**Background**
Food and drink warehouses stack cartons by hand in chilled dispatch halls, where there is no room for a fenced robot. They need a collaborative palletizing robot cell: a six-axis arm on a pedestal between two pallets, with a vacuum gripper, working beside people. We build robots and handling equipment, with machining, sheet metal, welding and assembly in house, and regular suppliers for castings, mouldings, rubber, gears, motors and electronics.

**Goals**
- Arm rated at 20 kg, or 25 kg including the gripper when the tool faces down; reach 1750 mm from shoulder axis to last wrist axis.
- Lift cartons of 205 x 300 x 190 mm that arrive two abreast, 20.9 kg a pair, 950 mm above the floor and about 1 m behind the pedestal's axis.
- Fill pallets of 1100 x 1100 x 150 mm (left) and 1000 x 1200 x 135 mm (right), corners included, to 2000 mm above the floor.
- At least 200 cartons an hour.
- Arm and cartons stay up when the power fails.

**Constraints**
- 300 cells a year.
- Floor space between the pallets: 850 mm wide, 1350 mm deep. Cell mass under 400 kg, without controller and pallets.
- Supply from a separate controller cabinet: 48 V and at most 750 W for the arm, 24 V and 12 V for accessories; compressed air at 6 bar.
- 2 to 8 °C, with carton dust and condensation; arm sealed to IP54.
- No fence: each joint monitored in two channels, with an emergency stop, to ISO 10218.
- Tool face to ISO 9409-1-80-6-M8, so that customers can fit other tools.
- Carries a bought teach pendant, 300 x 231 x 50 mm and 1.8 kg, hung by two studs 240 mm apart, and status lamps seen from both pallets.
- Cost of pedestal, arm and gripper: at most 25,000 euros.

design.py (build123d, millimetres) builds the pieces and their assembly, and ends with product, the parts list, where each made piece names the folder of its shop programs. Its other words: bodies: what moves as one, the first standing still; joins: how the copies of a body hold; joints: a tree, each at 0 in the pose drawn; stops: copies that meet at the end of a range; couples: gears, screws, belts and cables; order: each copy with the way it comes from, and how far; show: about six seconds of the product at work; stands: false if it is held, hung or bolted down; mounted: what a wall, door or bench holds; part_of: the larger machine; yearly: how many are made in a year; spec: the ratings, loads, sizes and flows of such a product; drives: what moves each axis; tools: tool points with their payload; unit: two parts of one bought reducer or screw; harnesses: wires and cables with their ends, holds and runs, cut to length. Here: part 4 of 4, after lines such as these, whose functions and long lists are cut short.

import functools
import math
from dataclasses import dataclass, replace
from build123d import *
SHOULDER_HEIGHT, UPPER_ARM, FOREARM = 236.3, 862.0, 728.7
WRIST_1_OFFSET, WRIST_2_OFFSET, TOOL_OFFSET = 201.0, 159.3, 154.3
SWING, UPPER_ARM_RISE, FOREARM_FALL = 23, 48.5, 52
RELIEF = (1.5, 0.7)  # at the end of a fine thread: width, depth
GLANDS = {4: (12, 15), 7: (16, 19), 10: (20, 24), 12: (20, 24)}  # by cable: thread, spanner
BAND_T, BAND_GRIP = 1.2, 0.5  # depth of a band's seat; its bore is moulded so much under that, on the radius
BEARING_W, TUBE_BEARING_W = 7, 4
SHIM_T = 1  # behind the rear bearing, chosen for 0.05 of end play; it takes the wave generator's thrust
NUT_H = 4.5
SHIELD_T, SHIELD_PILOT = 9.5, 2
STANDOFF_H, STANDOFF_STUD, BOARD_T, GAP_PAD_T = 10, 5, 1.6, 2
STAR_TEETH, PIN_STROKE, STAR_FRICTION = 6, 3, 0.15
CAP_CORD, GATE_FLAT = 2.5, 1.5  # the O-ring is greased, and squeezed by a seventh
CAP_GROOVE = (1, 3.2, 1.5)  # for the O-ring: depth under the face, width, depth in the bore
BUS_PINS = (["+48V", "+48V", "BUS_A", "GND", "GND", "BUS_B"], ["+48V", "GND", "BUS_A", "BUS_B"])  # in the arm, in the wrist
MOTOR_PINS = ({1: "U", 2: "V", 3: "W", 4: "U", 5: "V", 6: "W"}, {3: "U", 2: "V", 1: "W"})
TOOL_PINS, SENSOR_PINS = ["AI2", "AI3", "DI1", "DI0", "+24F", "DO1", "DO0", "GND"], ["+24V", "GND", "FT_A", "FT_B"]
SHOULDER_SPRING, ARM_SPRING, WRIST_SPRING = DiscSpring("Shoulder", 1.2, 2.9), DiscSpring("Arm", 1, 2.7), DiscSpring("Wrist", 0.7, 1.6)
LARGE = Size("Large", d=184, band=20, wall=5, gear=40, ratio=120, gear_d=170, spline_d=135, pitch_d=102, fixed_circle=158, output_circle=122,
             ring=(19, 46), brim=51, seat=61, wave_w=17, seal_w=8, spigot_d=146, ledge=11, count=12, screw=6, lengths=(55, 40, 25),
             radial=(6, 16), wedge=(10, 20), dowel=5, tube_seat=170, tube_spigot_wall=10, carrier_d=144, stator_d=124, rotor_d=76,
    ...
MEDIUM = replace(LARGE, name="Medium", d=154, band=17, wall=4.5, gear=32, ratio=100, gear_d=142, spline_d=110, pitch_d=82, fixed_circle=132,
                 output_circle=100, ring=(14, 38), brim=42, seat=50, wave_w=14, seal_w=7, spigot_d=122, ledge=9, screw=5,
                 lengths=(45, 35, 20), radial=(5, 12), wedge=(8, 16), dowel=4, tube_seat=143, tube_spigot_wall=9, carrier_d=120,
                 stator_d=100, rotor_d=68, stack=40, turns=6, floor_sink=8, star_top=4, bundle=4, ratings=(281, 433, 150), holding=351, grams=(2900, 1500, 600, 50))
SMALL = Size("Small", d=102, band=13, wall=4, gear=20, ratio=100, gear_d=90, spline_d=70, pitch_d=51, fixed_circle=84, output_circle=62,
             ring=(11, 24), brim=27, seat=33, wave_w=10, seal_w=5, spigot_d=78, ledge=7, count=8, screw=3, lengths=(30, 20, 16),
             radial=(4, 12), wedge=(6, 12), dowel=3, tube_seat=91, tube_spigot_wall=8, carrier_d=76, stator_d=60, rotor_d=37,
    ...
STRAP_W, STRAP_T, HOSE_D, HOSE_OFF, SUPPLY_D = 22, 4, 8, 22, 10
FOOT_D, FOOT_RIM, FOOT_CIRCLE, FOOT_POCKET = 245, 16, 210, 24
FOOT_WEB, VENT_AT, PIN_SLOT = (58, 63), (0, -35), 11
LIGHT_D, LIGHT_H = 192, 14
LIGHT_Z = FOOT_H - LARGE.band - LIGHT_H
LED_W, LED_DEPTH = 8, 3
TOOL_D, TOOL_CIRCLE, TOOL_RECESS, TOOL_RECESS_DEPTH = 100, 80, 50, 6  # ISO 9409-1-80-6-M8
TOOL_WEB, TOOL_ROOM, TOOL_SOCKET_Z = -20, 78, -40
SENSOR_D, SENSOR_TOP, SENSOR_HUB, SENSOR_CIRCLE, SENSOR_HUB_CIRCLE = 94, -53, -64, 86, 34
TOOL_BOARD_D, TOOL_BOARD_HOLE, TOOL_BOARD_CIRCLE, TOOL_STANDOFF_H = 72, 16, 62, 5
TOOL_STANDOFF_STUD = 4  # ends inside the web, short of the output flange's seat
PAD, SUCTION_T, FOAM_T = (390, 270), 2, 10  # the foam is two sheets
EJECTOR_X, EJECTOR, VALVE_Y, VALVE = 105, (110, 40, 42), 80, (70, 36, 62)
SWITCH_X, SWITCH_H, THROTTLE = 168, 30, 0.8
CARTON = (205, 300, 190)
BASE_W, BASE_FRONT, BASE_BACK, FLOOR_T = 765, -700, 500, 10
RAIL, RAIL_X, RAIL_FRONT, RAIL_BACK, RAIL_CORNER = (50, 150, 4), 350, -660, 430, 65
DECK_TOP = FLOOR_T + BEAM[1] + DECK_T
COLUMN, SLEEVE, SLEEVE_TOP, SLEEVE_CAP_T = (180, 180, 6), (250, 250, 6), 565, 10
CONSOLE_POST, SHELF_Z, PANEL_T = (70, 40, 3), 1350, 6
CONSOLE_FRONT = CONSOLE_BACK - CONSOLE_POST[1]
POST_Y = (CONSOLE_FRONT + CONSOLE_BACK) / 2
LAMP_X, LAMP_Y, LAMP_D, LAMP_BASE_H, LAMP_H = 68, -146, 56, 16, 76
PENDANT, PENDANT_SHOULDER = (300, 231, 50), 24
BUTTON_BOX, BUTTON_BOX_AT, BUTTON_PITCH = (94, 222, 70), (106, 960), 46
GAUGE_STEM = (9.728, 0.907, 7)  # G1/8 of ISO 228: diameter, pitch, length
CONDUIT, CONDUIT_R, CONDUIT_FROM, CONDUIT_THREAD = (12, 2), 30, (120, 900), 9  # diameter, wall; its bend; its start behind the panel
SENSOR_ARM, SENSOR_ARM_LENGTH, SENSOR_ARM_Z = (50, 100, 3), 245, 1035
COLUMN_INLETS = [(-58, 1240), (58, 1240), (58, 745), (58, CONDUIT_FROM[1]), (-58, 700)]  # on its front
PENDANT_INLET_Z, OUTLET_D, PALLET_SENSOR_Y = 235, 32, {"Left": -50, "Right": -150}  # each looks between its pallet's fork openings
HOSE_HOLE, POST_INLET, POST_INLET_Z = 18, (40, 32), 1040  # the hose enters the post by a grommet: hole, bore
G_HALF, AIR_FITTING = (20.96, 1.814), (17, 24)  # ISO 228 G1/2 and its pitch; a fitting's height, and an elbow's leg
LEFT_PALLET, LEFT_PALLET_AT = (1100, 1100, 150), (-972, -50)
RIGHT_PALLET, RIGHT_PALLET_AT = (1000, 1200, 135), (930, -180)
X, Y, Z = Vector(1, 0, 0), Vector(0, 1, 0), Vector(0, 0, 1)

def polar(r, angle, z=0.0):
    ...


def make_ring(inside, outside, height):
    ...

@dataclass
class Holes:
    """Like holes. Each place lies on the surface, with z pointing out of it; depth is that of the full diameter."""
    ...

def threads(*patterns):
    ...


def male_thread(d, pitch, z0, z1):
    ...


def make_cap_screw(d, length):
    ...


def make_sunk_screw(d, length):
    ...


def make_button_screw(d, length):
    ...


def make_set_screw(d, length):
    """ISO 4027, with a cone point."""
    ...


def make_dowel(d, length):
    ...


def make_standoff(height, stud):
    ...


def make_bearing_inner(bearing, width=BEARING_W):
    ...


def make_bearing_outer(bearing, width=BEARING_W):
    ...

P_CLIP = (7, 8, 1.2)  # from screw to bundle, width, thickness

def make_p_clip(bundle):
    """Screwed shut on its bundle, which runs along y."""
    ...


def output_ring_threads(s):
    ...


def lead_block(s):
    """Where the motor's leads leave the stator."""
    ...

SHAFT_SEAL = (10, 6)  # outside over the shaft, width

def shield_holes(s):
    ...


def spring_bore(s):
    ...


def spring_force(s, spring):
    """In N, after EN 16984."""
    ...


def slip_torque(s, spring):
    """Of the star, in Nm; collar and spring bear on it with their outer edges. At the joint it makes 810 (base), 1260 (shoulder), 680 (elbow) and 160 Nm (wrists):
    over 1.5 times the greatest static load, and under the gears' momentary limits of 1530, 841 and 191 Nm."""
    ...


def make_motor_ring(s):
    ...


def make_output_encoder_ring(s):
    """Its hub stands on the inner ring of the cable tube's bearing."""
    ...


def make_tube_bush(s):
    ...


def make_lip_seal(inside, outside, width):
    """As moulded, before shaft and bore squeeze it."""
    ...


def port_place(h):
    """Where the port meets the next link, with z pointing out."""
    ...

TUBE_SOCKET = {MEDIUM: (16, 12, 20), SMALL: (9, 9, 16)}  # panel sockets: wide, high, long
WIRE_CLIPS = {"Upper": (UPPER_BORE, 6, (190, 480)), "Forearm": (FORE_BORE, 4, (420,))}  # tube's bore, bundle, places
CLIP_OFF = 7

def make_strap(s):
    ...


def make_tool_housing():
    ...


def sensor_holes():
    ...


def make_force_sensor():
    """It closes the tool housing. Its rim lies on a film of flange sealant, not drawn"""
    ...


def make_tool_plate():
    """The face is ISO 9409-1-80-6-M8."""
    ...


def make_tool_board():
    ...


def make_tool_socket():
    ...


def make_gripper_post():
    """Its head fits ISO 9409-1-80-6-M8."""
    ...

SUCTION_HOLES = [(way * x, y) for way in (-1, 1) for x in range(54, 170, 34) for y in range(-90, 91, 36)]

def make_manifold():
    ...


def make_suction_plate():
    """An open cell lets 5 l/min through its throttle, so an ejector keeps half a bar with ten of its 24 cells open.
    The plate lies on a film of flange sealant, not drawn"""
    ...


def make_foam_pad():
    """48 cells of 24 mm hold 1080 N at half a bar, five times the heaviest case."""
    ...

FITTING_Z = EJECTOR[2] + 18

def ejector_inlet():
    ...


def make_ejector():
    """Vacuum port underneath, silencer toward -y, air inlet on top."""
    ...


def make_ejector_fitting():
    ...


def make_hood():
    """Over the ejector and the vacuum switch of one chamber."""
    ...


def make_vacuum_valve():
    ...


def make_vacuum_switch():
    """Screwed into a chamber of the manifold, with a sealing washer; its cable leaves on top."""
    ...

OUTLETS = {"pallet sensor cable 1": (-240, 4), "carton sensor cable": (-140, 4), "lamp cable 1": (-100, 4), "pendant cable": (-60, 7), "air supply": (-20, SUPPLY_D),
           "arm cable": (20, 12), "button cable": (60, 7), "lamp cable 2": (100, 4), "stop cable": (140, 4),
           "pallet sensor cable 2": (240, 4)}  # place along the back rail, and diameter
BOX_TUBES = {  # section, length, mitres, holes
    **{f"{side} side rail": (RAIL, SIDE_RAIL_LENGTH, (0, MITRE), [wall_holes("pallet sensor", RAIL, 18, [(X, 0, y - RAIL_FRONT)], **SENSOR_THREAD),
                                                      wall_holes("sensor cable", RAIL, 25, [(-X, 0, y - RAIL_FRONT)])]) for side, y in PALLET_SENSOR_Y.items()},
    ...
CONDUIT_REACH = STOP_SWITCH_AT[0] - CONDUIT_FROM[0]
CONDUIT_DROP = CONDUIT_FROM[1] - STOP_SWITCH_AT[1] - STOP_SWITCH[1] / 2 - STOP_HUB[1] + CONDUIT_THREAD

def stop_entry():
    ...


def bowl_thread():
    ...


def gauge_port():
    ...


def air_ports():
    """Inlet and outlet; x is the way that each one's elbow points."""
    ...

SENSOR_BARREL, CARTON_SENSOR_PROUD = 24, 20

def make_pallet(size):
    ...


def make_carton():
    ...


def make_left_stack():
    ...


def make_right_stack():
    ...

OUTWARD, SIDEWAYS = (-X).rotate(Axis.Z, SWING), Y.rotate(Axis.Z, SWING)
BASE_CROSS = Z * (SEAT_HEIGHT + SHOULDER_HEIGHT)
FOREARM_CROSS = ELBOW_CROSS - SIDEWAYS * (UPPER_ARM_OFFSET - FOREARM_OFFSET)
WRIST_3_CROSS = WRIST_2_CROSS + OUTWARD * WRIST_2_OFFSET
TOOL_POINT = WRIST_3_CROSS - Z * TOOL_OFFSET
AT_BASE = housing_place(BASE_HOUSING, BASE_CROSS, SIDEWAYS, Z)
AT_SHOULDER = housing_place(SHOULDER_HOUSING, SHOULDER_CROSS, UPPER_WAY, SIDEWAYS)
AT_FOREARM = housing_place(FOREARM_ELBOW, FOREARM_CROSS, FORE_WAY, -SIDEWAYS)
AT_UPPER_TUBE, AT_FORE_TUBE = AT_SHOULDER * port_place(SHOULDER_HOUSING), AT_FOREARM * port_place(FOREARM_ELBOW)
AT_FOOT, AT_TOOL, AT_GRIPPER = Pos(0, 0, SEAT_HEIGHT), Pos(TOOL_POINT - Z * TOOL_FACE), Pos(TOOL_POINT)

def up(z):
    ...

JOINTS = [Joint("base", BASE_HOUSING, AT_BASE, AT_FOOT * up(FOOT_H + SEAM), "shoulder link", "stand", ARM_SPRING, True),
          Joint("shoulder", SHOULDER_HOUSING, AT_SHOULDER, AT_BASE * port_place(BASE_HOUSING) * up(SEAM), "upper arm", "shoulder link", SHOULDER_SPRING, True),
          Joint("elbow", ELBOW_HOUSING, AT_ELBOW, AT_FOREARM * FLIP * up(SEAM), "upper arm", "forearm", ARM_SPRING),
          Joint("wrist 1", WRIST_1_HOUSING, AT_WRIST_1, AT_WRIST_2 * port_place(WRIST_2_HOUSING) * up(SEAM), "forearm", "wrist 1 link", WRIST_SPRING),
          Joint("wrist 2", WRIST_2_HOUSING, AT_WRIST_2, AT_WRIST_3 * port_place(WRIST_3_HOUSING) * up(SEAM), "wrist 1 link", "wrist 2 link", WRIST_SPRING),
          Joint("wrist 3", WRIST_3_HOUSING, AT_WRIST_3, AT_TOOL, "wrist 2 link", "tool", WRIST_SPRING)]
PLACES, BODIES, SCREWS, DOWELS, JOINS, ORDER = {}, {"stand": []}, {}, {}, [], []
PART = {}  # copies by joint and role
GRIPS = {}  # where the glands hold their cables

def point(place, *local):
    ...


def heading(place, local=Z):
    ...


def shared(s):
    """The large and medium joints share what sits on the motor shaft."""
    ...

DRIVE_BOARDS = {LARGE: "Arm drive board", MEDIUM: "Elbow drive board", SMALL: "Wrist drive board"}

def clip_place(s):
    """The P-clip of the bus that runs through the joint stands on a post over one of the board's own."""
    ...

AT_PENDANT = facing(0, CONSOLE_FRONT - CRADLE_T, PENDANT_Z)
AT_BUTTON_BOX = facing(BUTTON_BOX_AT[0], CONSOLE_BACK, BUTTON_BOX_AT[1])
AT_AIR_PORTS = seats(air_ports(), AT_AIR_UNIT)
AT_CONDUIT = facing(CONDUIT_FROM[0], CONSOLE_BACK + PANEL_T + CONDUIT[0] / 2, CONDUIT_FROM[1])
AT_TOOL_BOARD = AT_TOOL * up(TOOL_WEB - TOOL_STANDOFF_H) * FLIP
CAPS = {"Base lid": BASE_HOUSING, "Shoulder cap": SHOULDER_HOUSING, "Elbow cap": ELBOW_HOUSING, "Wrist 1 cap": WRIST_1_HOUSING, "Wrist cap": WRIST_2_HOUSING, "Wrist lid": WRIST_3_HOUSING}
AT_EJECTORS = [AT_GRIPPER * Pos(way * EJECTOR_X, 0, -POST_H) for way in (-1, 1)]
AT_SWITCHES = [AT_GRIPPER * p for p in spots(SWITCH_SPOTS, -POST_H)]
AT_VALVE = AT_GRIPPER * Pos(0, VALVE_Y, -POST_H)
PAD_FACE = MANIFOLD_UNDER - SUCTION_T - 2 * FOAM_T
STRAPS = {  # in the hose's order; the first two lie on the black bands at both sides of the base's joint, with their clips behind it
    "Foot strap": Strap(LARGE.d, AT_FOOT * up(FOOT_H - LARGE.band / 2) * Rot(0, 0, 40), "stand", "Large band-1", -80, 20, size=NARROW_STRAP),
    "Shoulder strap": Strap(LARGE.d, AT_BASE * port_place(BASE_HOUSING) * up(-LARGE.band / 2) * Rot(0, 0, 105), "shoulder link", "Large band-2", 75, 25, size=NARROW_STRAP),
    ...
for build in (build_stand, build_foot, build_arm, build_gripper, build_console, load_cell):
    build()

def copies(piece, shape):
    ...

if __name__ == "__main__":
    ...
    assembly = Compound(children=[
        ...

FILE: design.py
        *copies("Wrist tube bearing inner ring", make_bearing_inner(SMALL.tube_bearing, TUBE_BEARING_W)),  # Wrist tube bearing inner ring
        *copies("Wrist tube bearing outer ring", make_bearing_outer(SMALL.tube_bearing, TUBE_BEARING_W)),  # Wrist tube bearing outer ring
        *copies("Wrist bearing shim", make_ring(SMALL.bearing[2] - 5, SMALL.bearing[2] - 0.4, SHIM_T)),  # Wrist bearing shim
        *copies("Wrist shaft seal", make_lip_seal(SMALL.shaft[1], SMALL.shaft[1] + SHAFT_SEAL[0], SHAFT_SEAL[1])),  # Wrist shaft seal
        *copies("Wrist motor encoder ring", make_motor_ring(SMALL)),  # Wrist motor encoder ring
        *copies("Wrist output encoder ring", make_output_encoder_ring(SMALL)),  # Wrist output encoder ring
        *copies("Wrist cable bush", make_tube_bush(SMALL)),  # Wrist cable bush
        *copies("Standoff", make_standoff(STANDOFF_H, STANDOFF_STUD)),  # Standoff
        *copies("Short standoff", make_standoff(TOOL_STANDOFF_H, TOOL_STANDOFF_STUD)),  # Short standoff
        *copies("P-clip 6", make_p_clip(LARGE.bundle)),  # P-clip 6
        *copies("P-clip 4", make_p_clip(SMALL.bundle)),  # P-clip 4
        *copies("Tool housing", make_tool_housing()),  # Tool housing
        *copies("Tool board", make_tool_board()),  # Tool board
        *copies("Tool socket", make_tool_socket()),  # Tool socket
        *copies("Force sensor", make_force_sensor()),  # Force sensor
        *copies("Tool plate", make_tool_plate()),  # Tool plate
        *copies("Gripper post", make_gripper_post()),  # Gripper post
        *copies("Manifold", make_manifold()),  # Manifold
        *copies("Suction plate", make_suction_plate()),  # Suction plate
        *copies("Foam pad", make_foam_pad()),  # Foam pad
        *copies("Ejector", make_ejector()),  # Ejector
        *copies("Ejector fitting", make_ejector_fitting()),  # Ejector fitting
        *copies("Gripper hood", make_hood()),  # Gripper hood
        *copies("Vacuum valve", make_vacuum_valve()),  # Vacuum valve
        *copies("Vacuum switch", make_vacuum_switch()),  # Vacuum switch
        *copies("Foot strap", make_strap(STRAPS["Foot strap"])),  # Foot strap
        *copies("Shoulder strap", make_strap(STRAPS["Shoulder strap"])),  # Shoulder strap
        *copies("Lower arm strap", make_strap(STRAPS["Lower arm strap"])),  # Lower arm strap
        *copies("Upper arm strap", make_strap(STRAPS["Upper arm strap"])),  # Upper arm strap
        *copies("Forearm strap", make_strap(STRAPS["Forearm strap"])),  # Forearm strap
        *copies("Forearm tie", make_strap(STRAPS["Forearm tie"])),  # Forearm tie
        *copies("Wrist strap", make_strap(STRAPS["Wrist strap"])),  # Wrist strap
        *copies("Tool tie", make_strap(STRAPS["Tool tie"])),  # Tool tie
        *copies("Button screw M3x5", make_button_screw(3, 5)),  # Button screw M3x5
        *copies("Button screw M3x6", make_button_screw(3, 6)),  # Button screw M3x6
        *copies("Button screw M3x8", make_button_screw(3, 8)),  # Button screw M3x8
        *copies("Button screw M4x10", make_button_screw(4, 10)),  # Button screw M4x10
        *copies("Button screw M5x10", make_button_screw(5, 10)),  # Button screw M5x10
        *copies("Cap screw M3x16", make_cap_screw(3, 16)),  # Cap screw M3x16
        *copies("Cap screw M3x20", make_cap_screw(3, 20)),  # Cap screw M3x20
        *copies("Cap screw M3x30", make_cap_screw(3, 30)),  # Cap screw M3x30
        *copies("Cap screw M4x12", make_cap_screw(4, 12)),  # Cap screw M4x12
        *copies("Cap screw M4x16", make_cap_screw(4, 16)),  # Cap screw M4x16
        *copies("Cap screw M5x20", make_cap_screw(5, 20)),  # Cap screw M5x20
        *copies("Cap screw M5x35", make_cap_screw(5, 35)),  # Cap screw M5x35
        *copies("Cap screw M5x45", make_cap_screw(5, 45)),  # Cap screw M5x45
        *copies("Cap screw M6x20", make_cap_screw(6, 20)),  # Cap screw M6x20
        *copies("Cap screw M6x25", make_cap_screw(6, 25)),  # Cap screw M6x25
        *copies("Cap screw M6x40", make_cap_screw(6, 40)),  # Cap screw M6x40
        *copies("Cap screw M6x55", make_cap_screw(6, 55)),  # Cap screw M6x55
        *copies("Cap screw M8x20", make_cap_screw(8, 20)),  # Cap screw M8x20
        *copies("Cap screw M10x30", make_cap_screw(10, 30)),  # Cap screw M10x30
        *copies("Cap screw M16x45", make_cap_screw(16, 45)),  # Cap screw M16x45
        *copies("Countersunk screw M4x12", make_sunk_screw(4, 12)),  # Countersunk screw M4x12
        *copies("Countersunk screw M5x12", make_sunk_screw(5, 12)),  # Countersunk screw M5x12
        *copies("Countersunk screw M6x16", make_sunk_screw(6, 16)),  # Countersunk screw M6x16
        *copies("Set screw M6x12", make_set_screw(6, 12)),  # Set screw M6x12
        *copies("Set screw M8x16", make_set_screw(8, 16)),  # Set screw M8x16
        *copies("Set screw M10x20", make_set_screw(10, 20)),  # Set screw M10x20
        *copies("Dowel 3x10", make_dowel(3, 10)),  # Dowel 3x10
        *copies("Dowel 4x12", make_dowel(4, 12)),  # Dowel 4x12
        *copies("Dowel 5x16", make_dowel(5, 16)),  # Dowel 5x16
        *copies("Dowel 8x16", make_dowel(8, 16)),  # Dowel 8x16
        *copies("Dowel 8x20", make_dowel(8, 20)),  # Dowel 8x20
        *copies("Left pallet", make_pallet(LEFT_PALLET)),  # Left pallet
        *copies("Right pallet", make_pallet(RIGHT_PALLET)),  # Right pallet
        *copies("Left stack", make_left_stack()),  # Left stack
        *copies("Right stack", make_right_stack()),  # Right stack
        *copies("Carton", make_carton()),  # Carton
    ])


# ================================================================ wiring
# The controller stands in a cabinet of its own, with mains, fuses, earth and braking resistor; the stand's cables leave for it through glands in the back rail.
#   No mains enters the cell. The arm cable's screen bonds the arm through the base socket's shell, and the foot screws bond the stand.
# Rails: 48 V, 750 W peak and 9 A lasting, from the controller by the arm cable and the base socket, then from board to board with the RS-485 pair.
#   The controller limits that power, and a slow 12 A fuse there guards the doubled AWG18 as far as the elbow. A slow 5 A fuse on the elbow's board guards the AWG20 beyond.
#   Each drive board makes 10 V (gate drivers), 5 V (encoder readers) and 3.3 V (logic); the tool board makes 24 V at 2 A and 3.3 V, behind a fuse.
#   A very fast 2.5 A fuse behind its converter guards the tool socket and its cable; the force sensor is fed ahead of it.
#   24 V at 2 A from the controller feeds light ring, lamps; 12 V at 1 A feeds the pendant.
# Motors: a three-phase bridge on each joint's drive board, J3: 32 A (base, shoulder), 19 A (elbow) and 6 A (wrists) hold the lasting torque, a little over twice that
#   flows for seconds. The elbow's motor, leads and bridge bear 24 A for long, which holds the heaviest case at full stretch.
#   The winding's thermistor, J5, and one beside the bridge slow the arm before either overheats.
# Brakes: a fuse and two switches in series on the same board, J4; they drop without current.
# Encoders: two readers under each board, over the motor's ring and the output's ring, with no cable.
# Safety, in two channels: the drive's processor reads the motor's encoder, a second one the output's, each with the phase currents and the bus. They check each other,
#   and each alone stops the bridge (by its inputs; by the gate drivers' supply) and drops the brake, as it also does when the controller falls silent.
# Force sensor: tool board J3. Twin valve (DO0, DO1), its supply pressure switch (AI2) and the two vacuum switches (DI0, DI1): tool board J2, by the M8 socket and the tool cable.
#   The arm lifts only when each chamber that should hold a carton grips, and sets its load down when the supply pressure sinks.
# Cycle stop: the yellow station, by the stop cable to an input and an output of the controller.
# Emergency stop and enabling keys: two channels each, by the pendant cable to the controller's safety inputs. The motors brake the arm,
#   then the pins drop and the 48 V is cut (stop category 1); the stars slip only when power or a channel fails. There is no fan.
HARNESSES = []
COLOURS = {"+48V": "red", "GND": "black", "BUS_A": "yellow", "BUS_B": "green", "+24V": "grey", "U": "brown", "V": "blue", "W": "white", "BRAKE": "violet", "+48F": "red", "T_MOTOR": "white",
           "+24F": "grey", "AI2": "white", "AI3": "brown", "DI1": "green", "DI0": "yellow", "DO1": "pink", "DO0": "blue", "FT_A": "yellow", "FT_B": "green"}
TAIL = 59  # outside the glands; the cables go on for some metres to the cabinet
# Free lengths of each harness, from one end or hold to the next.
FREE = {"light ring leads": [90], "base bus": [95, 315], "shoulder bus": [95, 295, 130], "upper arm bus": [305, 300, 195], "elbow socket leads": [120],
        "forearm bus": [105, 277, 600, 175], "wrist socket leads": [90], "wrist 2 bus": [55, 190, 100], "wrist 3 bus": [55, 190, 100], "tool bus": [55, 190, 55],
        "tool socket leads": [32], "force sensor leads": [50],
        "arm cable": [1780, TAIL], "carton sensor cable": [1675, TAIL], "button cable": [1350, TAIL], "stop cable": [1600, TAIL],
        "pendant cable": [1540, 705, TAIL], "air supply": [1445, TAIL], "pallet sensor cable 1": [595, TAIL], "pallet sensor cable 2": [695, TAIL],
        "air hose": [400, 385, 1040, 1250, 317, 1080, 245, 92, 1150, 107], "tool cable": [182],
        **{f"{name} {k}": lengths for k in (1, 2)
           for name, lengths in (("lamp cable", [1840, TAIL]), ("ejector hose", [112]), ("vacuum switch cable", [190]))},
        **{f"{j.name} {name} leads": [length] for j in JOINTS
           for name, length in zip(("motor", "thermistor", "brake"), {LARGE: (110, 75, 34), MEDIUM: (100, 70, 34), SMALL: (70, 70, 23)}[j.housing.size])}}


def harness(name, after, ends, runs, holds=None, cover="", **conductors):
    """The free lengths of FREE go in after each end or hold but the last of a run."""
    lengths = iter(FREE[name])
    runs = [[item for stop in run[:-1] for item in ([stop, next(lengths)] if isinstance(stop, str) else [stop])] + run[-1:] for run in runs]
    HARNESSES.append({"name": name, "after": after, "ends": ends, "holds": holds or {}, "runs": [{"via": run, "cover": cover} if cover else run for run in runs], **conductors})


def end(copy, by, place, at, out, row=None, **more):
    return {"on": copy, "by": by, "at": point(place, *at), "out": heading(place, out), **({"row": heading(place, row)} if row else {}), **more}


def header(j, ref):
    return {"board": PART[j.name]["board"], "ref": ref, **({"keyed": "by a coloured sleeve"} if ref in ("J1", "J2") else {})}


def led(place, *points):
    return [point(place, *p) for p in points]


def bus_wires(wrist, amps, source=""):
    """BUS_A and BUS_B are twisted as a pair, and then laid up with the supply wires."""
    nets, gauge = BUS_PINS[wrist], 20 if wrist else 18
    return [[source * (net == "+48V") + net, f"a.{pin}", f"b.{pin}", f"AWG{26 if 'BUS' in net else gauge} {COLOURS[net]} silicone", 0.05 if "BUS" in net else amps / nets.count(net)]
            for pin, net in enumerate(nets, 1)]


def joint_holds(j):
    """At both sides of a joint, so that no plug feels its twist."""
    s, clip = j.housing.size, j.place * clip_place(j.housing.size)
    return {"clip": {"by": PART[j.name]["clip"], "at": point(clip, P_CLIP[0], 0, s.bundle / 2 + P_CLIP[2]), "along": heading(clip, Y)},
            "grip": {"by": PART[j.name]["grip"], "at": point(j.place, 0, 0, s.tube_from), "along": heading(j.place)}}


def through_joint(j):
    """From the board's header on +y to the clip, in a loop round the axis, and down the cable tube."""
    s = j.housing.size
    to_clip, loop = (([(3, 25, 29), (-13, 24, 21)], [(-21, -2, 20), (-13, -13, 29), (-1, -12, 33), (3, -4, 25)]) if s is SMALL else
                     ([(8, 40, 42), (-24, 41, 28)], [(-33, 4, 26), (-18, -14, 38), (0, -14, 42), (3, -3, 30)]))
    to_clip, loop = (led(j.place * up(s.board), *points) for points in (to_clip, loop))
    return [*to_clip, "clip", *loop, *led(j.place, (0, 0, s.tube_to + 4), (0, 0, s.seat))]


def over_to_header(j):
    """From the side port up to the header on -y, where the bus comes in."""
    s = j.housing.size
    return led(j.place, *(((43, -8, s.board + 10), (27, -17, s.board + 31)) if s is SMALL else ((72, -12, s.board + 12), (46, -27, s.board + 42))))


def tube_socket_end(j, way):
    s = j.housing.size
    plug = "Micro-Fit 2x2" if s is SMALL else "Mini-Fit 2x3"
    return end(PART[j.name]["socket"], plug if way > 0 else "lead", j.place * port_place(j.housing), (0, 0, s.band + way * TUBE_SOCKET[s][2] / 2), Z * way, X,
               **({} if way > 0 else {"pitch": 2.1 if s is SMALL else 2.5}))


def clipped(name, place):
    bore, _, places = WIRE_CLIPS[name]
    return {f"c{k}": {"by": f"{name} wire clip-{k}", "at": point(place, bore / 2 - CLIP_OFF, 0, z), "along": heading(place)} for k, z in enumerate(places, 1)}

def wire_drive(j):
    s, parts, wrist = j.housing.size, PART[j.name], j.housing.size is SMALL
    block, (at, _, _, _, high) = lead_block(s), s.brake
    arch = ((34.5, 0, s.board + 16), (29, 0, s.board + 25)) if wrist else ((block.X + 2, 0, s.board + 28), (block.X / 2 + 19, 0, s.board + 43))
    gauge, pins = {LARGE: 12, MEDIUM: 14, SMALL: 20}[s], MOTOR_PINS[wrist]
    rows = len(pins) // 3
    outlets = {str(pin): point(j.place, block + Vector(k // 3 - (rows - 1) / 2, k % 3 - 1) * s.notch / 5) for k, pin in enumerate(pins)}
    harness(f"{j.name} motor leads", parts["board"], {"a": end(parts["stator"], "lead", j.place, block, Z, Y, pins=outlets), "b": header(j, "J3")},
            [["a", *led(j.place, *arch), "b"]], wires=[[net, f"a.{pin}", f"b.{pin}", f"AWG{gauge} {COLOURS[net]} PTFE", s.amps / rows] for pin, net in pins.items()])
    beside = block - Y * (s.notch / 2 - 1.4)
    arch = ((33.5, -4, s.board + 8), (31, -7, s.board + 16)) if wrist else ((block.X, -7, s.board + 6), (block.X / 2 + 26, -11, s.board + 18))
    harness(f"{j.name} thermistor leads", parts["board"], {"a": end(parts["stator"], "lead", j.place, beside, Z, X, pitch=1), "b": header(j, "J5")},
            [["a", *led(j.place, *arch), "b"]], cover="twisted", wires=[[net, f"a.{pin}", f"b.{pin}", f"AWG28 {COLOURS[net]} PTFE", 0.01] for pin, net in ((1, "T_MOTOR"), (2, "GND"))])
    harness(f"{j.name} brake leads", parts["board"], {"a": end(parts["solenoid"], "lead", j.place, (3 - at, 0, s.shield_top + high), Z, X, pitch=1.5), "b": header(j, "J4")},
            [["a", point(j.place, -0.8 * at, -at / 4, s.shield_top + high + 8), "b"]],
            wires=[[net, f"a.{pin}", f"b.{pin}", f"AWG26 {COLOURS[net]} PTFE", 0.05] for pin, net in ((1, "+48F"), (2, "BRAKE"))])


def wire_arm():
    base, shoulder, elbow, wrist_1, wrist_2, wrist_3 = JOINTS
    for j in JOINTS:
        wire_drive(j)
    harness("light ring leads", "LED strip-1", {"a": end("Base socket-1", "lead", AT_FOOT, (0, 9, FOOT_WEB[1]), Z, X, pitch=1.5),
                                                "b": end("LED strip-1", "solder", AT_FOOT, (0, LARGE.r - BAND_T - LED_DEPTH, LIGHT_Z + LIGHT_H / 2), -Y, X, pitch=2)},
            [["a", point(AT_FOOT, 0, 24, FOOT_WEB[1] + 10), point(AT_FOOT, 0, 58, LIGHT_Z + LIGHT_H / 2), "b"]],
            wires=[["RING", "a.1", "b.1", "AWG26 red PTFE", 0.13], ["0V", "a.2", "b.2", "AWG26 black PTFE", 0.13]])
    harness("base bus", "@base joint", {"a": header(base, "J1"), "b": end("Base socket-1", "lead", AT_FOOT, (0, 0, FOOT_WEB[1]), Z, X, pitch=2.5)},
            [["a", *through_joint(base), "b"]], {"clip": joint_holds(base)["clip"]}, "twisted", wires=bus_wires(False, 9))
    harness("shoulder bus", "@shoulder joint", {"a": header(shoulder, "J1"), "b": header(base, "J2")},
            [["a", *through_joint(shoulder), "grip", *led(AT_BASE, (80, -8, 142), (45, -30, 181)), "b"]], joint_holds(shoulder), "twisted", wires=bus_wires(False, 8))
    harness("upper arm bus", "@Upper link", {"a": header(shoulder, "J2"), "b": tube_socket_end(elbow, 1)},
            [["a", *led(AT_SHOULDER, (52, -30, 183), (125, -8, 180)), "c1", "c2", "b"]], clipped("Upper", AT_UPPER_TUBE), "twisted", wires=bus_wires(False, 6))
    harness("forearm bus", "@Forearm link", {"a": header(elbow, "J2") | {"after": PART["elbow"]["board"]}, "b": tube_socket_end(wrist_1, 1)},
            [["a", *through_joint(elbow), "grip", *led(AT_FOREARM, (20, 0, 90), (100, 0, 125)), "c1", "b"]],
            joint_holds(elbow) | clipped("Forearm", AT_FORE_TUBE), "twisted", wires=bus_wires(True, 3.5, "+48W>"))
    for name, j, amps in (("elbow", elbow, 6), ("wrist", wrist_1, 3.5)):
        harness(f"{name} socket leads", PART[j.name]["socket"], {"a": tube_socket_end(j, -1), "b": header(j, "J1")}, [["a", *over_to_header(j), "b"]],
                cover="twisted", wires=bus_wires(j is wrist_1, amps))
    for before, j, amps in ((wrist_1, wrist_2, 2.5), (wrist_2, wrist_3, 1.8)):
        harness(f"{j.name} bus", f"@{j.name} joint", {"a": header(before, "J2"), "b": header(j, "J1")},
                [["a", *through_joint(before), "grip", *over_to_header(j), "b"]], joint_holds(before), "twisted", wires=bus_wires(True, amps))
    harness("tool bus", "@tool flange", {"a": header(wrist_3, "J2"), "b": {"board": "Tool board-1", "ref": "J1"}},
            [["a", *through_joint(wrist_3), "grip", *led(AT_TOOL_BOARD, (0, 0, 12), (11, 0, 25)), "b"]], joint_holds(wrist_3), "twisted", wires=bus_wires(True, 1.2))
    harness("tool socket leads", "Tool socket-1", {"a": end("Tool socket-1", "lead", AT_TOOL, (10 - SMALL.r, 0, TOOL_SOCKET_Z), X, Y, pitch=0.9), "b": {"board": "Tool board-1", "ref": "J2", "fitted_in_place": True}},
            [["a", point(AT_TOOL_BOARD, -23, 0, 18), "b"]],
            wires=[[net, f"a.{pin}", f"b.{pin}", f"AWG26 {COLOURS[net]} PTFE", 1.5 if net in ("+24F", "GND") else 0.1] for pin, net in enumerate(TOOL_PINS, 1)])
    harness("force sensor leads", "@tool flange", {"a": end("Force sensor-1", "lead", AT_TOOL, (-6, -24, SENSOR_TOP), Z, Y, pitch=1), "b": {"board": "Tool board-1", "ref": "J3"}},
            [["a", point(AT_TOOL_BOARD, 4, 19, 17), "b"]], wires=[[net, f"a.{pin}", f"b.{pin}", f"AWG28 {COLOURS[net]} silicone", 0.1] for pin, net in enumerate(SENSOR_PINS, 1)])


def cable(kind, d, amps=0.0):
    return [{"kind": kind, "d": d, "colour": "black", "from": "a", "to": "b", **({"amps": amps} if amps else {})}]


OUTLET_Z, UNDER_DECK = FLOOR_T + RAIL[1] / 2, 70


def to_controller(name, after, start, way, kind, amps=0.0):
    """A cable or hose that is threaded in through its gland in the back rail, led on from hand hole to hand hole, and then gets its plug or goes into its unit's terminals."""
    x, d = OUTLETS[name]
    beyond = {"by": "open", "at": Vector(x, BASE_BACK + 26, OUTLET_Z), "out": -Y}
    holds = {stop: GRIPS[stop] for stop in way if stop in GRIPS} | {"rail": GRIPS[name]}
    way = [stop if stop in holds else Vector(stop) for stop in way]
    harness(name, after, {"a": start | {"fitted_in_place": True}, "b": beyond}, [["a", *way, Vector(x, RAIL_BACK - 70, OUTLET_Z), "rail", "b"]], holds, cables=cable(kind, d, amps))


def down_column(x, y, z):
    return [(x, y, z), (x, y, DECK_TOP), (x, y + 110, UNDER_DECK)]


def into_column(inlet, x, y):
    at, z = COLUMN_INLETS[inlet]
    return [(at, -COLUMN[1] / 2 - 12, z), (at, -COLUMN[1] / 2 + 15, z), *down_column(x, y, z - 110)]


def wire_stand():
    here, stud = Location(), SHELF_Z + PANEL_T - 12
    to_controller("arm cable", "@foot", end("Base socket-1", "M23 8", AT_FOOT, (0, 0, FOOT_WEB[0] - 22), -Z),
                  [(0, 0, 260), (0, 25, 140), (0, 140, UNDER_DECK)], "screened robot cable", 9)
    for k, (way, y) in enumerate(zip((-1, 1), PALLET_SENSOR_Y.values())):
        to_controller(f"lamp cable {k + 1}", f"Lamp base-{k + 1}", end(f"Lamp base-{k + 1}", "screw", here, (way * LAMP_X, LAMP_Y, stud), -Z),
                      [(way * LAMP_X, LAMP_Y, stud - 60), *into_column(k, way * 36, 0)], "2x0.34 cable", 0.1)
        to_controller(f"pallet sensor cable {k + 1}", "@column",
                      end(f"Pallet sensor-{k + 1}", "M8 4", here, (way * (RAIL_X + RAIL[0] / 2 - SENSOR_BARREL), y, OUTLET_Z), X * -way),
                      [(way * 280, y + 10, OUTLET_Z - 10), (way * 250, y + 90, 30), (way * 245, 200, 30)], "3x0.25 sensor cable", 0.05)
    tip = -COLUMN[0] / 2 - SENSOR_ARM_LENGTH + 40
    to_controller("carton sensor cable", "Carton sensor-1",
                  end("Carton sensor-1", "M8 4", here, (tip, SENSOR_ARM[0] / 2 + CARTON_SENSOR_PROUD - SENSOR_BARREL, SENSOR_ARM_Z), -Y, exit=X),
                  [(-COLUMN[0] / 2, 0, SENSOR_ARM_Z), *down_column(-30, 20, SENSOR_ARM_Z - 100)], "3x0.25 sensor cable", 0.05)
    to_controller("button cable", "Button box-1", end("Button box-1", "screw", AT_BUTTON_BOX, (-20, -BUTTON_BOX[1] / 2, 35), -Y),
                  [(76, -156, 790), *into_column(2, 24, -28)], "7x0.5 cable", 0.1)
    bend = [(polar(CONDUIT_R, a) + Vector(CONDUIT_REACH - CONDUIT_R, -CONDUIT_R),) for a in (0, 30, 60, 90)]
    to_controller("stop cable", "Stop switch-1", end("Stop switch-1", "screw", AT_CONDUIT, (CONDUIT_REACH, -CONDUIT_DROP - 7, 0), Y),
                  [*map(tuple, led(AT_CONDUIT, *bend, (0, 0, 0), (-35, 0, 0))), *into_column(3, 30, 22)], "4x0.25 cable", 0.1)
    side = -SLEEVE[0] / 2
    to_controller("pendant cable", "Pendant-1", end("Pendant-1", "M12 17", AT_PENDANT, (0, 0, PENDANT[2] / 2), -Y),
                  [(-2, -222, 1005), (-10, -240, 920), (-70, -245, 835), (-185, -250, 710), (-250, -290, 515), (-295, -370, 290), (-300, -385, 200), (-275, -300, DECK_TOP + 5),
                   (-235, -110, DECK_TOP + 10), (side - 60, -8, PENDANT_INLET_Z - 8), "sleeve", (-COLUMN[0] / 2, 0, PENDANT_INLET_Z),
                   *down_column(-34, -22, DECK_TOP + 25)], "pendant cable", 1)
    to_controller("air supply", "Air inlet fitting-1", end("Air inlet fitting-1", "fitting", AT_AIR_PORTS[0], (AIR_FITTING[1], 0, AIR_FITTING[0]), X),
                  [(-112, -192, 850), (-80, -160, 750), *into_column(4, -12, -20)], "black PU air hose")


def along_arm(cross, *points):
    """Points given outward, sideways and upward from a crossing of axes."""
    return [cross + OUTWARD * a + SIDEWAYS * b + Z * c for a, b, c in points]


def pipe_gripper():
    clips = {name: {"by": f"{name}-1", "at": (s.place * s.clip).position, "along": heading(s.place * s.clip)} for name, s in STRAPS.items()}
    clips["shelf"] = {"by": "Hose grommet-1", "at": Vector(0, POST_Y, SHELF_Z + PANEL_T / 2), "along": Z}
    # Base, shoulder, elbow and wrist each have a loop of their own, long enough for a full turn each way
    harness("air hose", "Air outlet elbow-1", {"a": end("Air outlet elbow-1", "fitting", AT_AIR_PORTS[1], (AIR_FITTING[1], 0, AIR_FITTING[0]), X),
                                               "b": end("Vacuum valve-1", "fitting", AT_VALVE, (10, 0, VALVE[2]), Z)},
            [["a", Vector(0, CONSOLE_FRONT, POST_INLET_Z), Vector(0, POST_Y + 8, POST_INLET_Z + 70), "shelf",
              *along_arm(BASE_CROSS, (5, -145, -205), (-85, -90, -165), (-125, 0, -145)), "Foot strap",
              *along_arm(BASE_CROSS, (-85, 205, -185), (-110, 260, -355), (-155, 185, -425), (-150, 65, -325), (-105, 65, -135)), "Shoulder strap",
              *along_arm(BASE_CROSS, (-145, 190, 15), (-240, 385, 35), (-255, 545, -15), (-150, 455, 35), (-40, 330, 145), (90, 255, 255)), "Lower arm strap", "Upper arm strap",
              *along_arm(FOREARM_CROSS, (-175, 60, -50), (-30, -180, -90), (155, -310, -90), (255, -225, -70), (260, -65, -80)), "Forearm strap",
              point(STRAPS["Forearm strap"].place, 78, 10, 110), "Forearm tie", "Wrist strap",
              *along_arm(WRIST_3_CROSS, (-130, 30, 155), (-85, 295, 140), (-40, 465, 105), (5, 485, 25), (45, 340, -40), (35, 175, -90)), "Tool tie",
              *along_arm(WRIST_3_CROSS, (-30, 65, -180)), "b"]], clips, cables=cable("black PU air hose", HOSE_D))
    for k, (way, at) in enumerate(zip((-1, 1), AT_EJECTORS), 1):
        harness(f"ejector hose {k}", "Vacuum valve-1", {"a": end("Vacuum valve-1", "fitting", AT_VALVE, (way * (VALVE[0] / 2 - 8), -7, 53), X * way),
                                                        "b": end(f"Ejector fitting-{k}", "fitting", at, (0, EJECTOR[1] / 2, FITTING_Z), Y)},
                [["a", point(at, -18 * way, 60, 57), "b"]], cables=cable("black PU air hose", 8))
    for k, (way, at) in enumerate(zip((-1, 1), AT_SWITCHES), 1):
        harness(f"vacuum switch cable {k}", "@manifold", {"a": end(f"Vacuum switch-{k}", "lead", at, (0, 0, SWITCH_H), Z),
                                                          "b": end("Vacuum valve-1", "M8 3", AT_VALVE, (way * (VALVE[0] / 2 - 8), 10, 44), X * way, keyed="by its side")},
                [["a", *led(at, (0, 18, 50), (-20 * way, 75, 44)), "b"]], cables=cable("3x0.14 sensor cable", 3, 0.02))
    harness("tool cable", "@manifold", {"a": end("Tool socket-1", "M8 8", AT_TOOL, (-SMALL.r - 8, 0, TOOL_SOCKET_Z), -X, exit=-Z),
                                        "b": end("Vacuum valve-1", "lead", AT_VALVE, (-16, 0, VALVE[2]), Z)},
            [["a", *led(AT_GRIPPER, (-80, 12, -28), (-55, 55, -38), (-28, 75, -41)), "b"]], cables=cable("8x0.14 cable", 4.5, 0.2))


for lay in (wire_arm, wire_stand, pipe_gripper):
    lay()


# ================================================================ a palletizing cycle
def pose(x, y, z, turn=0, lean=0):
    """The axes' angles that set the cartons' underside on (x, y, z); the arm swings round by the back."""
    reach = math.sqrt(x * x + y * y - WRIST_1_OFFSET ** 2)
    base = (math.degrees(math.atan2(y, x) + math.atan2(WRIST_1_OFFSET, reach)) + 90) % 360 - 270 - SWING
    out, high = reach - WRIST_2_OFFSET, z + CARTON[2] - PAD_FACE + TOOL_OFFSET - BASE_CROSS.Z
    span = math.hypot(out, high)
    upper, fore = (math.degrees(math.atan2(high, out) + way * math.acos((span ** 2 + a ** 2 - b ** 2) / (2 * span * a)))
                   for way, a, b in ((1, UPPER_ARM, FOREARM), (-1, FOREARM, UPPER_ARM)))
    shoulder, pitch = upper - UPPER_ARM_RISE, fore + FOREARM_FALL
    return {j.name: round(angle, 1) for j, angle in zip(JOINTS, (base, shoulder, pitch - shoulder, pitch, lean, turn - base))}


LEFT_DROP, PICK, RIGHT_DROP = (-1280, -150), (-200, 1000), (1235, -30)  # the cartons wait in the carton sensor's beam
LEFT_TOP, CONVEYOR_TOP, RIGHT_TOP, CARRY = LEFT_PALLET[2] + 2 * CARTON[2] + 3, 950, RIGHT_PALLET[2] + 5 * CARTON[2] + 3, 1300
# With the heaviest case, these times keep each drive within its peak torque and its speed, and the force sensor within its 20 Nm.
SHOW = [{"move": move, "seconds": seconds} for move, seconds in (
    *(({f"{j.name} brake": at for j in JOINTS}, 0.1) for at in (PIN_STROKE, 0)),
    (pose(*LEFT_DROP, LEFT_TOP), 1.6), (pose(*LEFT_DROP, CARRY), 1.6), (pose(*PICK, CARRY, -90), 2.2), (pose(*PICK, CONVEYOR_TOP, -90), 0.9),
    (pose(*PICK, CARRY, -90, 12), 1), (pose(*PICK, CARRY, -90, -12), 1), (pose(*PICK, CARRY, -90), 0.7),  # rocks the cartons, to prove the grip
    (pose(*RIGHT_DROP, CARRY, -180), 2.2), (pose(*RIGHT_DROP, RIGHT_TOP, -90), 1))]

# ================================================================ the product
ALUMINIUM, STEEL, STAINLESS = "aluminium 6061-T6", "mild steel S235", "stainless steel 420"
GREY, BLUE, BLACK, BRIGHT = "#7d8280 paint", "#b4cdd9 plastic", "#1c1c1b paint", "aluminium"


def made(material, finish, *names, **more):
    return {name: {"folder": name.lower().replace(" ", "_"), "material": material, "finish": finish, **more} for name in names}


def bought(name, what, finish, material, grams, **more):
    return {name: {"bought": what, "finish": finish, "material": material, "grams": round(grams), **more}}


def joint_pieces(s):
    own, (gear_g, stator_g, rotor_g, _) = s.name, s.grams
    gear = f"strain wave reducer, hat type, size {s.gear}, {s.ratio}:1, with crossed roller bearing, {s.ratings[1]} Nm peak"
    lasting, peak = s.motor_torques
    motor = f"frameless brushless motor {s.stator_d} x {s.stack}, 48 V, {s.kt:.2f} Nm/A, {lasting:.1f} Nm lasting at {s.amps} A, {peak:.1f} Nm peak, with thermistor"
    return (made(ALUMINIUM, BRIGHT, f"{own} motor carrier", f"{own} end shield", f"{own} cable tube")
            | made("aluminium 7075-T6", BRIGHT, f"{own} output flange")
            | made(STAINLESS, "stainless steel", f"{own} motor shaft", threads=male_thread(s.clutch[2], 1, s.shield, s.nut + RELIEF[0]))
            | made("acetal (POM)", "light grey plastic", f"{own} glide ring")
            | made("rubber NBR", "black rubber", f"{own} band")
            | bought(f"{own} output ring", gear, "steel", "steel", 0.41 * gear_g, threads=threads(output_ring_threads(s)))
            | bought(f"{own} outer ring", gear, "steel", "steel", 0.32 * gear_g)
            | bought(f"{own} crossed rollers", gear, "chrome", "steel", 0.02 * gear_g)
            | bought(f"{own} flexspline", gear, "steel", "steel", 0.1 * gear_g)
            | bought(f"{own} wave generator", gear, "blackened steel", "steel", 0.15 * gear_g)
            | bought(f"{own} stator", motor, "copper", "steel", stator_g)
            | bought(f"{own} rotor", motor, "blackened steel", "steel", rotor_g)
            | bought(f"{own} cable grip", f"slit strain relief bush {s.cable_tube[0]} x {s.bundle}", "black rubber", "rubber", s.cable_tube[0] / 7)
            | bought(f"{own} joint seal", f"rotary lip seal {s.spigot_d} x {s.gear_d} x {s.seal_w} NBR, made to size", "black rubber", "rubber NBR", s.gear_d * s.seal_w / 35))


def spring_piece(s, spring):
    return bought(f"{spring.name} brake spring", f"disc spring {s.washer[0]} x {spring_bore(s)} x {spring.thick}, free height {spring.free}, {spring_force(s, spring):.0f} N at {s.spring_h}, "
                  f"for a slip torque of {slip_torque(s, spring):.1f} Nm", "blackened steel", "spring steel", spring.thick * s.washer[0] ** 2 / 310)


def shaft_pieces(s):
    common, (bearing, bore, outside) = shared(s), s.bearing
    solenoid = f"pull solenoid {s.brake[3]} x {s.brake[4]}, 48 V 2 W, with return spring and locking pin {s.brake[1]} of bearing steel, 60 HRC, stroke {PIN_STROKE}"
    rings = {}
    for ring in ("inner", "outer"):
        rings |= bought(f"{common} bearing {ring} ring", f"deep groove ball bearing {bearing}-2RS, {bore} x {outside} x {BEARING_W}", "steel", "steel", 0.4 * bore)
        rings |= bought(f"{common} tube bearing {ring} ring", "deep groove ball bearing {}-ZZ, {} x {} x {}".format(*s.tube_bearing, TUBE_BEARING_W), "steel", "steel", s.tube_bearing[1] / 9)
    for role, e in zip(("motor", "output"), s.encoders):
        rings |= bought(f"{common} {role} encoder ring", f"magnetic nonius ring {e.inside} x {e.outside} for {e.reader}, {e.pairs}/{e.pairs - 1} pole pairs, master track {2 * e.master_r:.2f}",
                        "blackened steel", "steel", e.outside ** 2 / 110)
    return (rings | made("spring steel", "blackened steel", f"{common} brake star", f"{common} brake washer")
            | made("brass C360", "brass", f"{common} brake retainer", threads=[{"male": False, "d": s.clutch[2], "pitch": 1, "from": [0, 0, 0], "to": [0, 0, NUT_H]}])
            | made(ALUMINIUM, BRIGHT, f"{common} encoder hub", f"{common} heat block")
            | bought(f"{common} gap pad", f"insulating thermal gap pad {s.heat_block[2]} x {s.heat_block[3]}, 2.5 pressed to {GAP_PAD_T}, 5 W/mK, self-adhesive", "light grey rubber", "silicone", 1)
            | bought(f"{common} bearing shim", f"shim washer for the outer ring of a {bearing}, from a set of 0.7 to 1.3", "steel", "steel", outside / 18)
            | bought(f"{common} shaft seal", f"rotary lip seal {s.shaft[1]} x {s.shaft[1] + SHAFT_SEAL[0]} x {SHAFT_SEAL[1]} NBR", "black rubber", "rubber NBR", s.shaft[1] / 5)
            | bought(f"{common} brake solenoid", solenoid, "zinc steel", "steel", s.grams[3], threads=male_thread(s.brake[2], s.nose_pitch, 0, -SHIELD_T))
            | bought(f"{common} brake pin", solenoid, "steel", "steel", s.brake[1] ** 2 / 4.5)
            | bought(f"{common} cable bush", f"nylon edge bush for a bore of {s.cable_tube[0]}", "white plastic", "PA6", 1))


PENDANT_UNIT = "teach pendant, 12 inch touch screen, 12 V, with two-channel emergency stop, three-position enabling keys and two studs to hang it by"
BUTTON_UNIT, STOP_UNIT = "control station with four push buttons, 24 V, with gland", "cycle stop station with flush button and pilot lamp, 24 V, entry M12 x 1.5, with cable"
GAUGE_UNIT = "pressure gauge 40, 0 to 10 bar, with a G1/8 stem at its back"
AIR, LAMP = "filter-regulator G1/2, 10 bar, with shut-off valve, automatic drain and bracket", "LED signal lamp, green, 24 V 2 W, M20 stud with cable grip"
EJECTOR_UNIT = "multistage vacuum ejector, 6 bar, 55 l/min at half a bar of vacuum, with face seal, quick-release vent, silencer and push-in elbow"
PIECES = (
    made(STEEL, BLACK, *BOX_TUBES, "Floor plate", "Deck", "Column pad", "Column plate", "Sleeve cap", "Head plate", "Lamp shelf", "Panel", "Cradle", "Hand hole cover")
    | made(STEEL, BLACK, "Switch conduit", threads=[{"male": True, "d": CONDUIT[0], "pitch": stop_entry().pitch, "from": [CONDUIT_REACH, -CONDUIT_DROP, 0],
                                                     "to": [CONDUIT_REACH, CONDUIT_THREAD + 3 - CONDUIT_DROP, 0]}])
    | made("aluminium A356", GREY, *(f"{j.name.capitalize()} housing" for j in JOINTS), "Forearm elbow")
    | made("ABS", BLUE, *CAPS)
    | {f"{name} O-ring": {"bought": f"ORING {2 * (h.opening + CAP_GROOVE[2] - CAP_CORD):.0f}x{CAP_CORD}"} for name, h in CAPS.items()}
    | made(ALUMINIUM, BRIGHT, "Foot", "Upper flare", "Upper tube", "Forearm flare", "Forearm tube", "Tool housing", "Gripper post")
    | made("aluminium 7075-T6", BRIGHT, "Tool plate")
    | made("acrylic", "#b8f5d4 plastic", "Light ring")
    | made("stainless steel 304", "stainless steel", "Medium socket bracket", "Small socket bracket")
    | made("FR4", "green plastic", "Tool board", *DRIVE_BOARDS.values())
    | made(ALUMINIUM, BLACK, "Manifold")
    | made("ABS", "black plastic", "Gripper hood")
    | made("aluminium 5052-H32", BRIGHT, "Suction plate")
    | made("foam", "#e6d8bd rubber", "Foam pad")
    | joint_pieces(LARGE) | joint_pieces(MEDIUM) | joint_pieces(SMALL) | shaft_pieces(LARGE) | shaft_pieces(SMALL) | SCREWS | DOWELS
    | spring_piece(LARGE, SHOULDER_SPRING) | spring_piece(LARGE, ARM_SPRING) | spring_piece(SMALL, WRIST_SPRING)
    | bought("P-clip 6", "nylon P-clip 6, for M3", "black plastic", "PA6", 1) | bought("P-clip 4", "nylon P-clip 4, for M3", "black plastic", "PA6", 1)
    | bought("Vent", "membrane vent M12 x 1.5, IP67", "black plastic", "PA6", 3, threads=male_thread(12, 1.5, 0, FOOT_WEB[0] - FOOT_WEB[1]))
    | {name: {"bought": f"hexagon standoff M3 x {high}, male-female, stud {stud} long", "finish": "brass", "material": "brass", "grams": 1,
              "threads": male_thread(3, 0.5, 0, -stud) + threads(Holes("screw", [up(high)], 3, min(6, high - 1), "tap"))}
       for name, high, stud in (("Standoff", STANDOFF_H, STANDOFF_STUD), ("Short standoff", TOOL_STANDOFF_H, TOOL_STANDOFF_STUD))}
    | bought("Medium harness socket", "Mini-Fit 2x3 snap-in panel socket", "white plastic", "PA6", 4)
    | bought("Small harness socket", "Micro-Fit 2x2 snap-in panel socket", "black plastic", "PA6", 2)
    | bought("Upper wire clip", "self-adhesive cable clip 6", "white plastic", "PA6", 1) | bought("Forearm wire clip", "self-adhesive cable clip 4", "white plastic", "PA6", 1)
    | bought("Base socket", "M23 panel socket, 8 pins, 28 A, with potted leads", "chrome", "brass", 60, threads=male_thread(25, 1.5, 0, FOOT_WEB[1] - FOOT_WEB[0]))
    | bought("LED strip", "flexible LED strip, green, 24 V 3 W, self-adhesive", "white plastic", "silicone", 15, flexible=True)
    | bought("Tool socket", "M8 panel socket, 8 pins, female, with leads", "chrome", "brass", 8, threads=male_thread(8, 1, 0, -10))
    | bought("Force sensor", "six-axis force and torque sensor, IP65, for a payload of 25 kg, measuring 200 N and 20 Nm beyond it",
             "steel", "aluminium", 150, threads=threads(*sensor_holes()))
    | bought("Ejector", EJECTOR_UNIT, "black plastic", "PA6", 140, threads=threads(ejector_inlet()))
    | bought("Ejector fitting", EJECTOR_UNIT, "chrome", "brass", 20, threads=male_thread(10, 1, EJECTOR[2], EJECTOR[2] - 7))
    | bought("Vacuum valve", "twin 3/2 air valve, one for each ejector, both open without current, 24 V, 1 W each, with supply pressure switch, two M8 sensor sockets and push-in ports", "black plastic", "PA6", 190)
    | bought("Vacuum switch", "vacuum switch M5, 24 V PNP, set to 0.35 bar of vacuum, with cable and M8 plug", "chrome", "aluminium", 12, threads=male_thread(5, 0.8, 0, -5))
    | {name: {"bought": f"hook-and-loop strap with adjustable hose clip, for a tube of {s.d}" if "strap" in name else "cable tie with hose clip", "finish": "black rubber",
              "material": "fabric" if "strap" in name else "PA6", "grams": 30 if "strap" in name else 4, "flexible": True} for name, s in STRAPS.items()}
    | bought("Pendant", PENDANT_UNIT, "#d5dee6 plastic", "ABS", 1560)
    | bought("Pendant screen", PENDANT_UNIT, "#c9e6f7 plastic", "glass", 220) | bought("Pendant stop button", PENDANT_UNIT, "red plastic", "PC", 20)
    | bought("Button box", BUTTON_UNIT, "#d6d3cc plastic", "PC", 520)
    | bought("White button", BUTTON_UNIT, "white plastic", "PC", 20) | bought("Black button", BUTTON_UNIT, "black plastic", "PC", 20)
    | bought("Stop switch", STOP_UNIT, "#e8b93c plastic", "PC", 160, threads=threads(stop_entry())) | bought("Stop button", STOP_UNIT, "#b8922a plastic", "PC", 20)
    | bought("Stop lamp", STOP_UNIT, "#b8802a plastic", "PC", 10)
    | bought("Filter-regulator", AIR, "#a8a596 paint", "aluminium", 650, threads=threads(bowl_thread(), air_ports(), gauge_port()))
    | bought("Air inlet fitting", f"swivelling push-in elbow G1/2 for a hose of {SUPPLY_D}", "black plastic", "brass", 50, threads=male_thread(*G_HALF, 0, -9))
    | bought("Air outlet elbow", f"swivelling push-in elbow G1/2 for a hose of {HOSE_D}", "black plastic", "brass", 45, threads=male_thread(*G_HALF, 0, -9))
    | bought("Gauge bezel", GAUGE_UNIT, "dark grey plastic", "ABS", 35, threads=male_thread(*GAUGE_STEM[:2], 0, -GAUGE_STEM[2]))
    | bought("Gauge dial", GAUGE_UNIT, "#d8d4c0 paint", "aluminium", 3)
    | bought("Filter bowl", AIR, "dark grey plastic", "PC", 90, threads=male_thread(36, 1.5, 0, -10))
    | bought("Lamp base", LAMP, "black plastic", "PC", 50, threads=male_thread(20, 1.5, 0, -12)) | bought("Lamp lens", LAMP, "#5cf0a8 plastic", "PC", 40)
    | bought("Pallet sensor", "photoelectric sensor M18, 24 V, range 100, with plug", "black plastic", "ABS", 30, threads=male_thread(18, 1, 0, -SENSOR_BARREL))
    | bought("Carton sensor", "photoelectric sensor M18, 24 V, range 1000, with plug", "black plastic", "ABS", 30,
             threads=male_thread(18, 1, 0, CARTON_SENSOR_PROUD - SENSOR_BARREL))
    | bought("Rail plug", "ribbed tube plug 150 x 50", "black plastic", "HDPE", 40) | bought("Arm plug", "ribbed tube plug 100 x 50", "black plastic", "HDPE", 25)
    | bought("Grommet", "cable grommet 25 x 17, for a wall of 6", "black rubber", "rubber", 4)
    | bought("Conduit bush", "ribbed push-in bush for a bore of 8", "black plastic", "PA6", 1)
    | bought("Post grommet", "cable grommet 40 x 32, for a wall of 3", "black rubber", "rubber", 6)
    | bought("Hose grommet", f"cable grommet {HOSE_HOLE} x {HOSE_D}, for a wall of {PANEL_T}", "black rubber", "rubber", 3)
    | {f"Gland for {d} mm": {"bought": f"cable gland M{thread} x 1.5 with strain relief", "finish": "black plastic", "material": "PA6", "grams": thread // 2,
                             "threads": male_thread(thread, 1.5, 0, -8)} for d, (thread, _) in GLANDS.items()}
    | {"Foot washer": {"bought": "ISO7089 M10"}}
    | bought("Floor anchor", "anchor screw M12, flanged hexagon head", "zinc steel", "steel", 45, hosted=True, threads=male_thread(12, 1.75, 0, -FLOOR_T))
    | bought("Left pallet", "plastic pallet 1100 x 1100", "#24553f plastic", "HDPE", 19000, prop=True)
    | bought("Right pallet", "plastic pallet 1000 x 1200", "#6e302e plastic", "HDPE", 18000, prop=True)
    | bought("Left stack", "two layers of filled cartons", "#c9a06a paint", "card", 34 * 10450, prop=True)

    | bought("Right stack", "five layers of filled cartons", "#c9a06a paint", "card", 94 * 10450, prop=True)
    | bought("Carton", "filled carton 205 x 300 x 190", "#c9a06a paint", "card", 10450, prop=True))


def axis_joints(j):
    """The axis itself, its motor's rotor and its brake pin."""
    inward, (on, moves) = heading(j.place), (j.other, j.body) if j.carried else (j.body, j.other)
    pin = (j.place * shield_holes(j.housing.size)[2].places[0]).position
    return [{"name": j.name, "type": "hinge", "on": on, "moves": moves, "at": j.place.position, "axis": inward, "range": [-360, 360]},
            {"name": f"{j.name} rotor", "type": "hinge", "on": j.body, "moves": f"{j.name} rotor", "at": j.place.position, "axis": inward},
            {"name": f"{j.name} brake", "type": "slide", "on": j.body, "moves": f"{j.name} brake pin", "at": pin, "axis": -inward, "range": [0, PIN_STROKE],
             "holds_by": [PART[j.name]["solenoid"], PART[j.name]["pin"]]}]


product = {
    "name": "Collaborative palletizing robot cell",
    "yearly": 300,
    "pieces": PIECES,
    "bodies": BODIES,
    "joins": JOINS,
    "joints": [joint for j in JOINTS for joint in axis_joints(j)],
    "stops": [{"joint": f"{j.name} brake", "at": at, "between": [PART[j.name]["pin"], PART[j.name]["solenoid"]]} for j in JOINTS for at in (0, PIN_STROKE)],
    "couples": [{"follows": f"{j.name} rotor", "drive": j.name, "ratio": (j.housing.size.ratio + 1) * (-1 if j.carried else 1),
                 "between": [PART[j.name]["wave"], PART[j.name]["flexspline" if j.carried else "ring"]], "unit": True} for j in JOINTS],
    "drives": [{"joint": j.name, "by": [PART[j.name]["stator"], PART[j.name]["rotor"]], "brake": True,
                **dict(zip(("rated", "peak", "speed"), j.housing.size.ratings))} for j in JOINTS],
    # The cell's heaviest case; with the gripper it makes the 25 kg that the arm may carry only with the tool facing down
    "tools": [{"on": "Foam pad-2", "at": TOOL_POINT + Z * PAD_FACE, "payload_kg": 20.9}],
    "harnesses": HARNESSES,
    "order": ORDER,
    "show": SHOW,
    "stands": False,
    # The stand is anchored to the floor; the pallets aren't fixed, and only stand on it
    "mounted": ["Floor plate-1", "Left pallet-1", "Right pallet-1"],
    "part_of": "warehouse dispatch line",
    # The arm weighs 64 kg; stand (280 kg) and gripper (4 kg) are estimates.
    "spec": {"grams": 348000, "volts": 48, "watts": 750, "mates": [["Tool plate-1", f"PCD {TOOL_CIRCLE}"], ["Foot-1", f"PCD {FOOT_CIRCLE}"]],
             # A vacuum of half a bar, from a foam cell to its ejector
             "flows": [{"of": "air", "bar": 0.5, "in": point(AT_GRIPPER, *cell, PAD_FACE + FOAM_T), "out": point(at, 0, 0, 5), "bore": 0.75 * THROTTLE}
                       for at, cell in zip(AT_EJECTORS, (SUCTION_HOLES[0], SUCTION_HOLES[-1]))]},
}
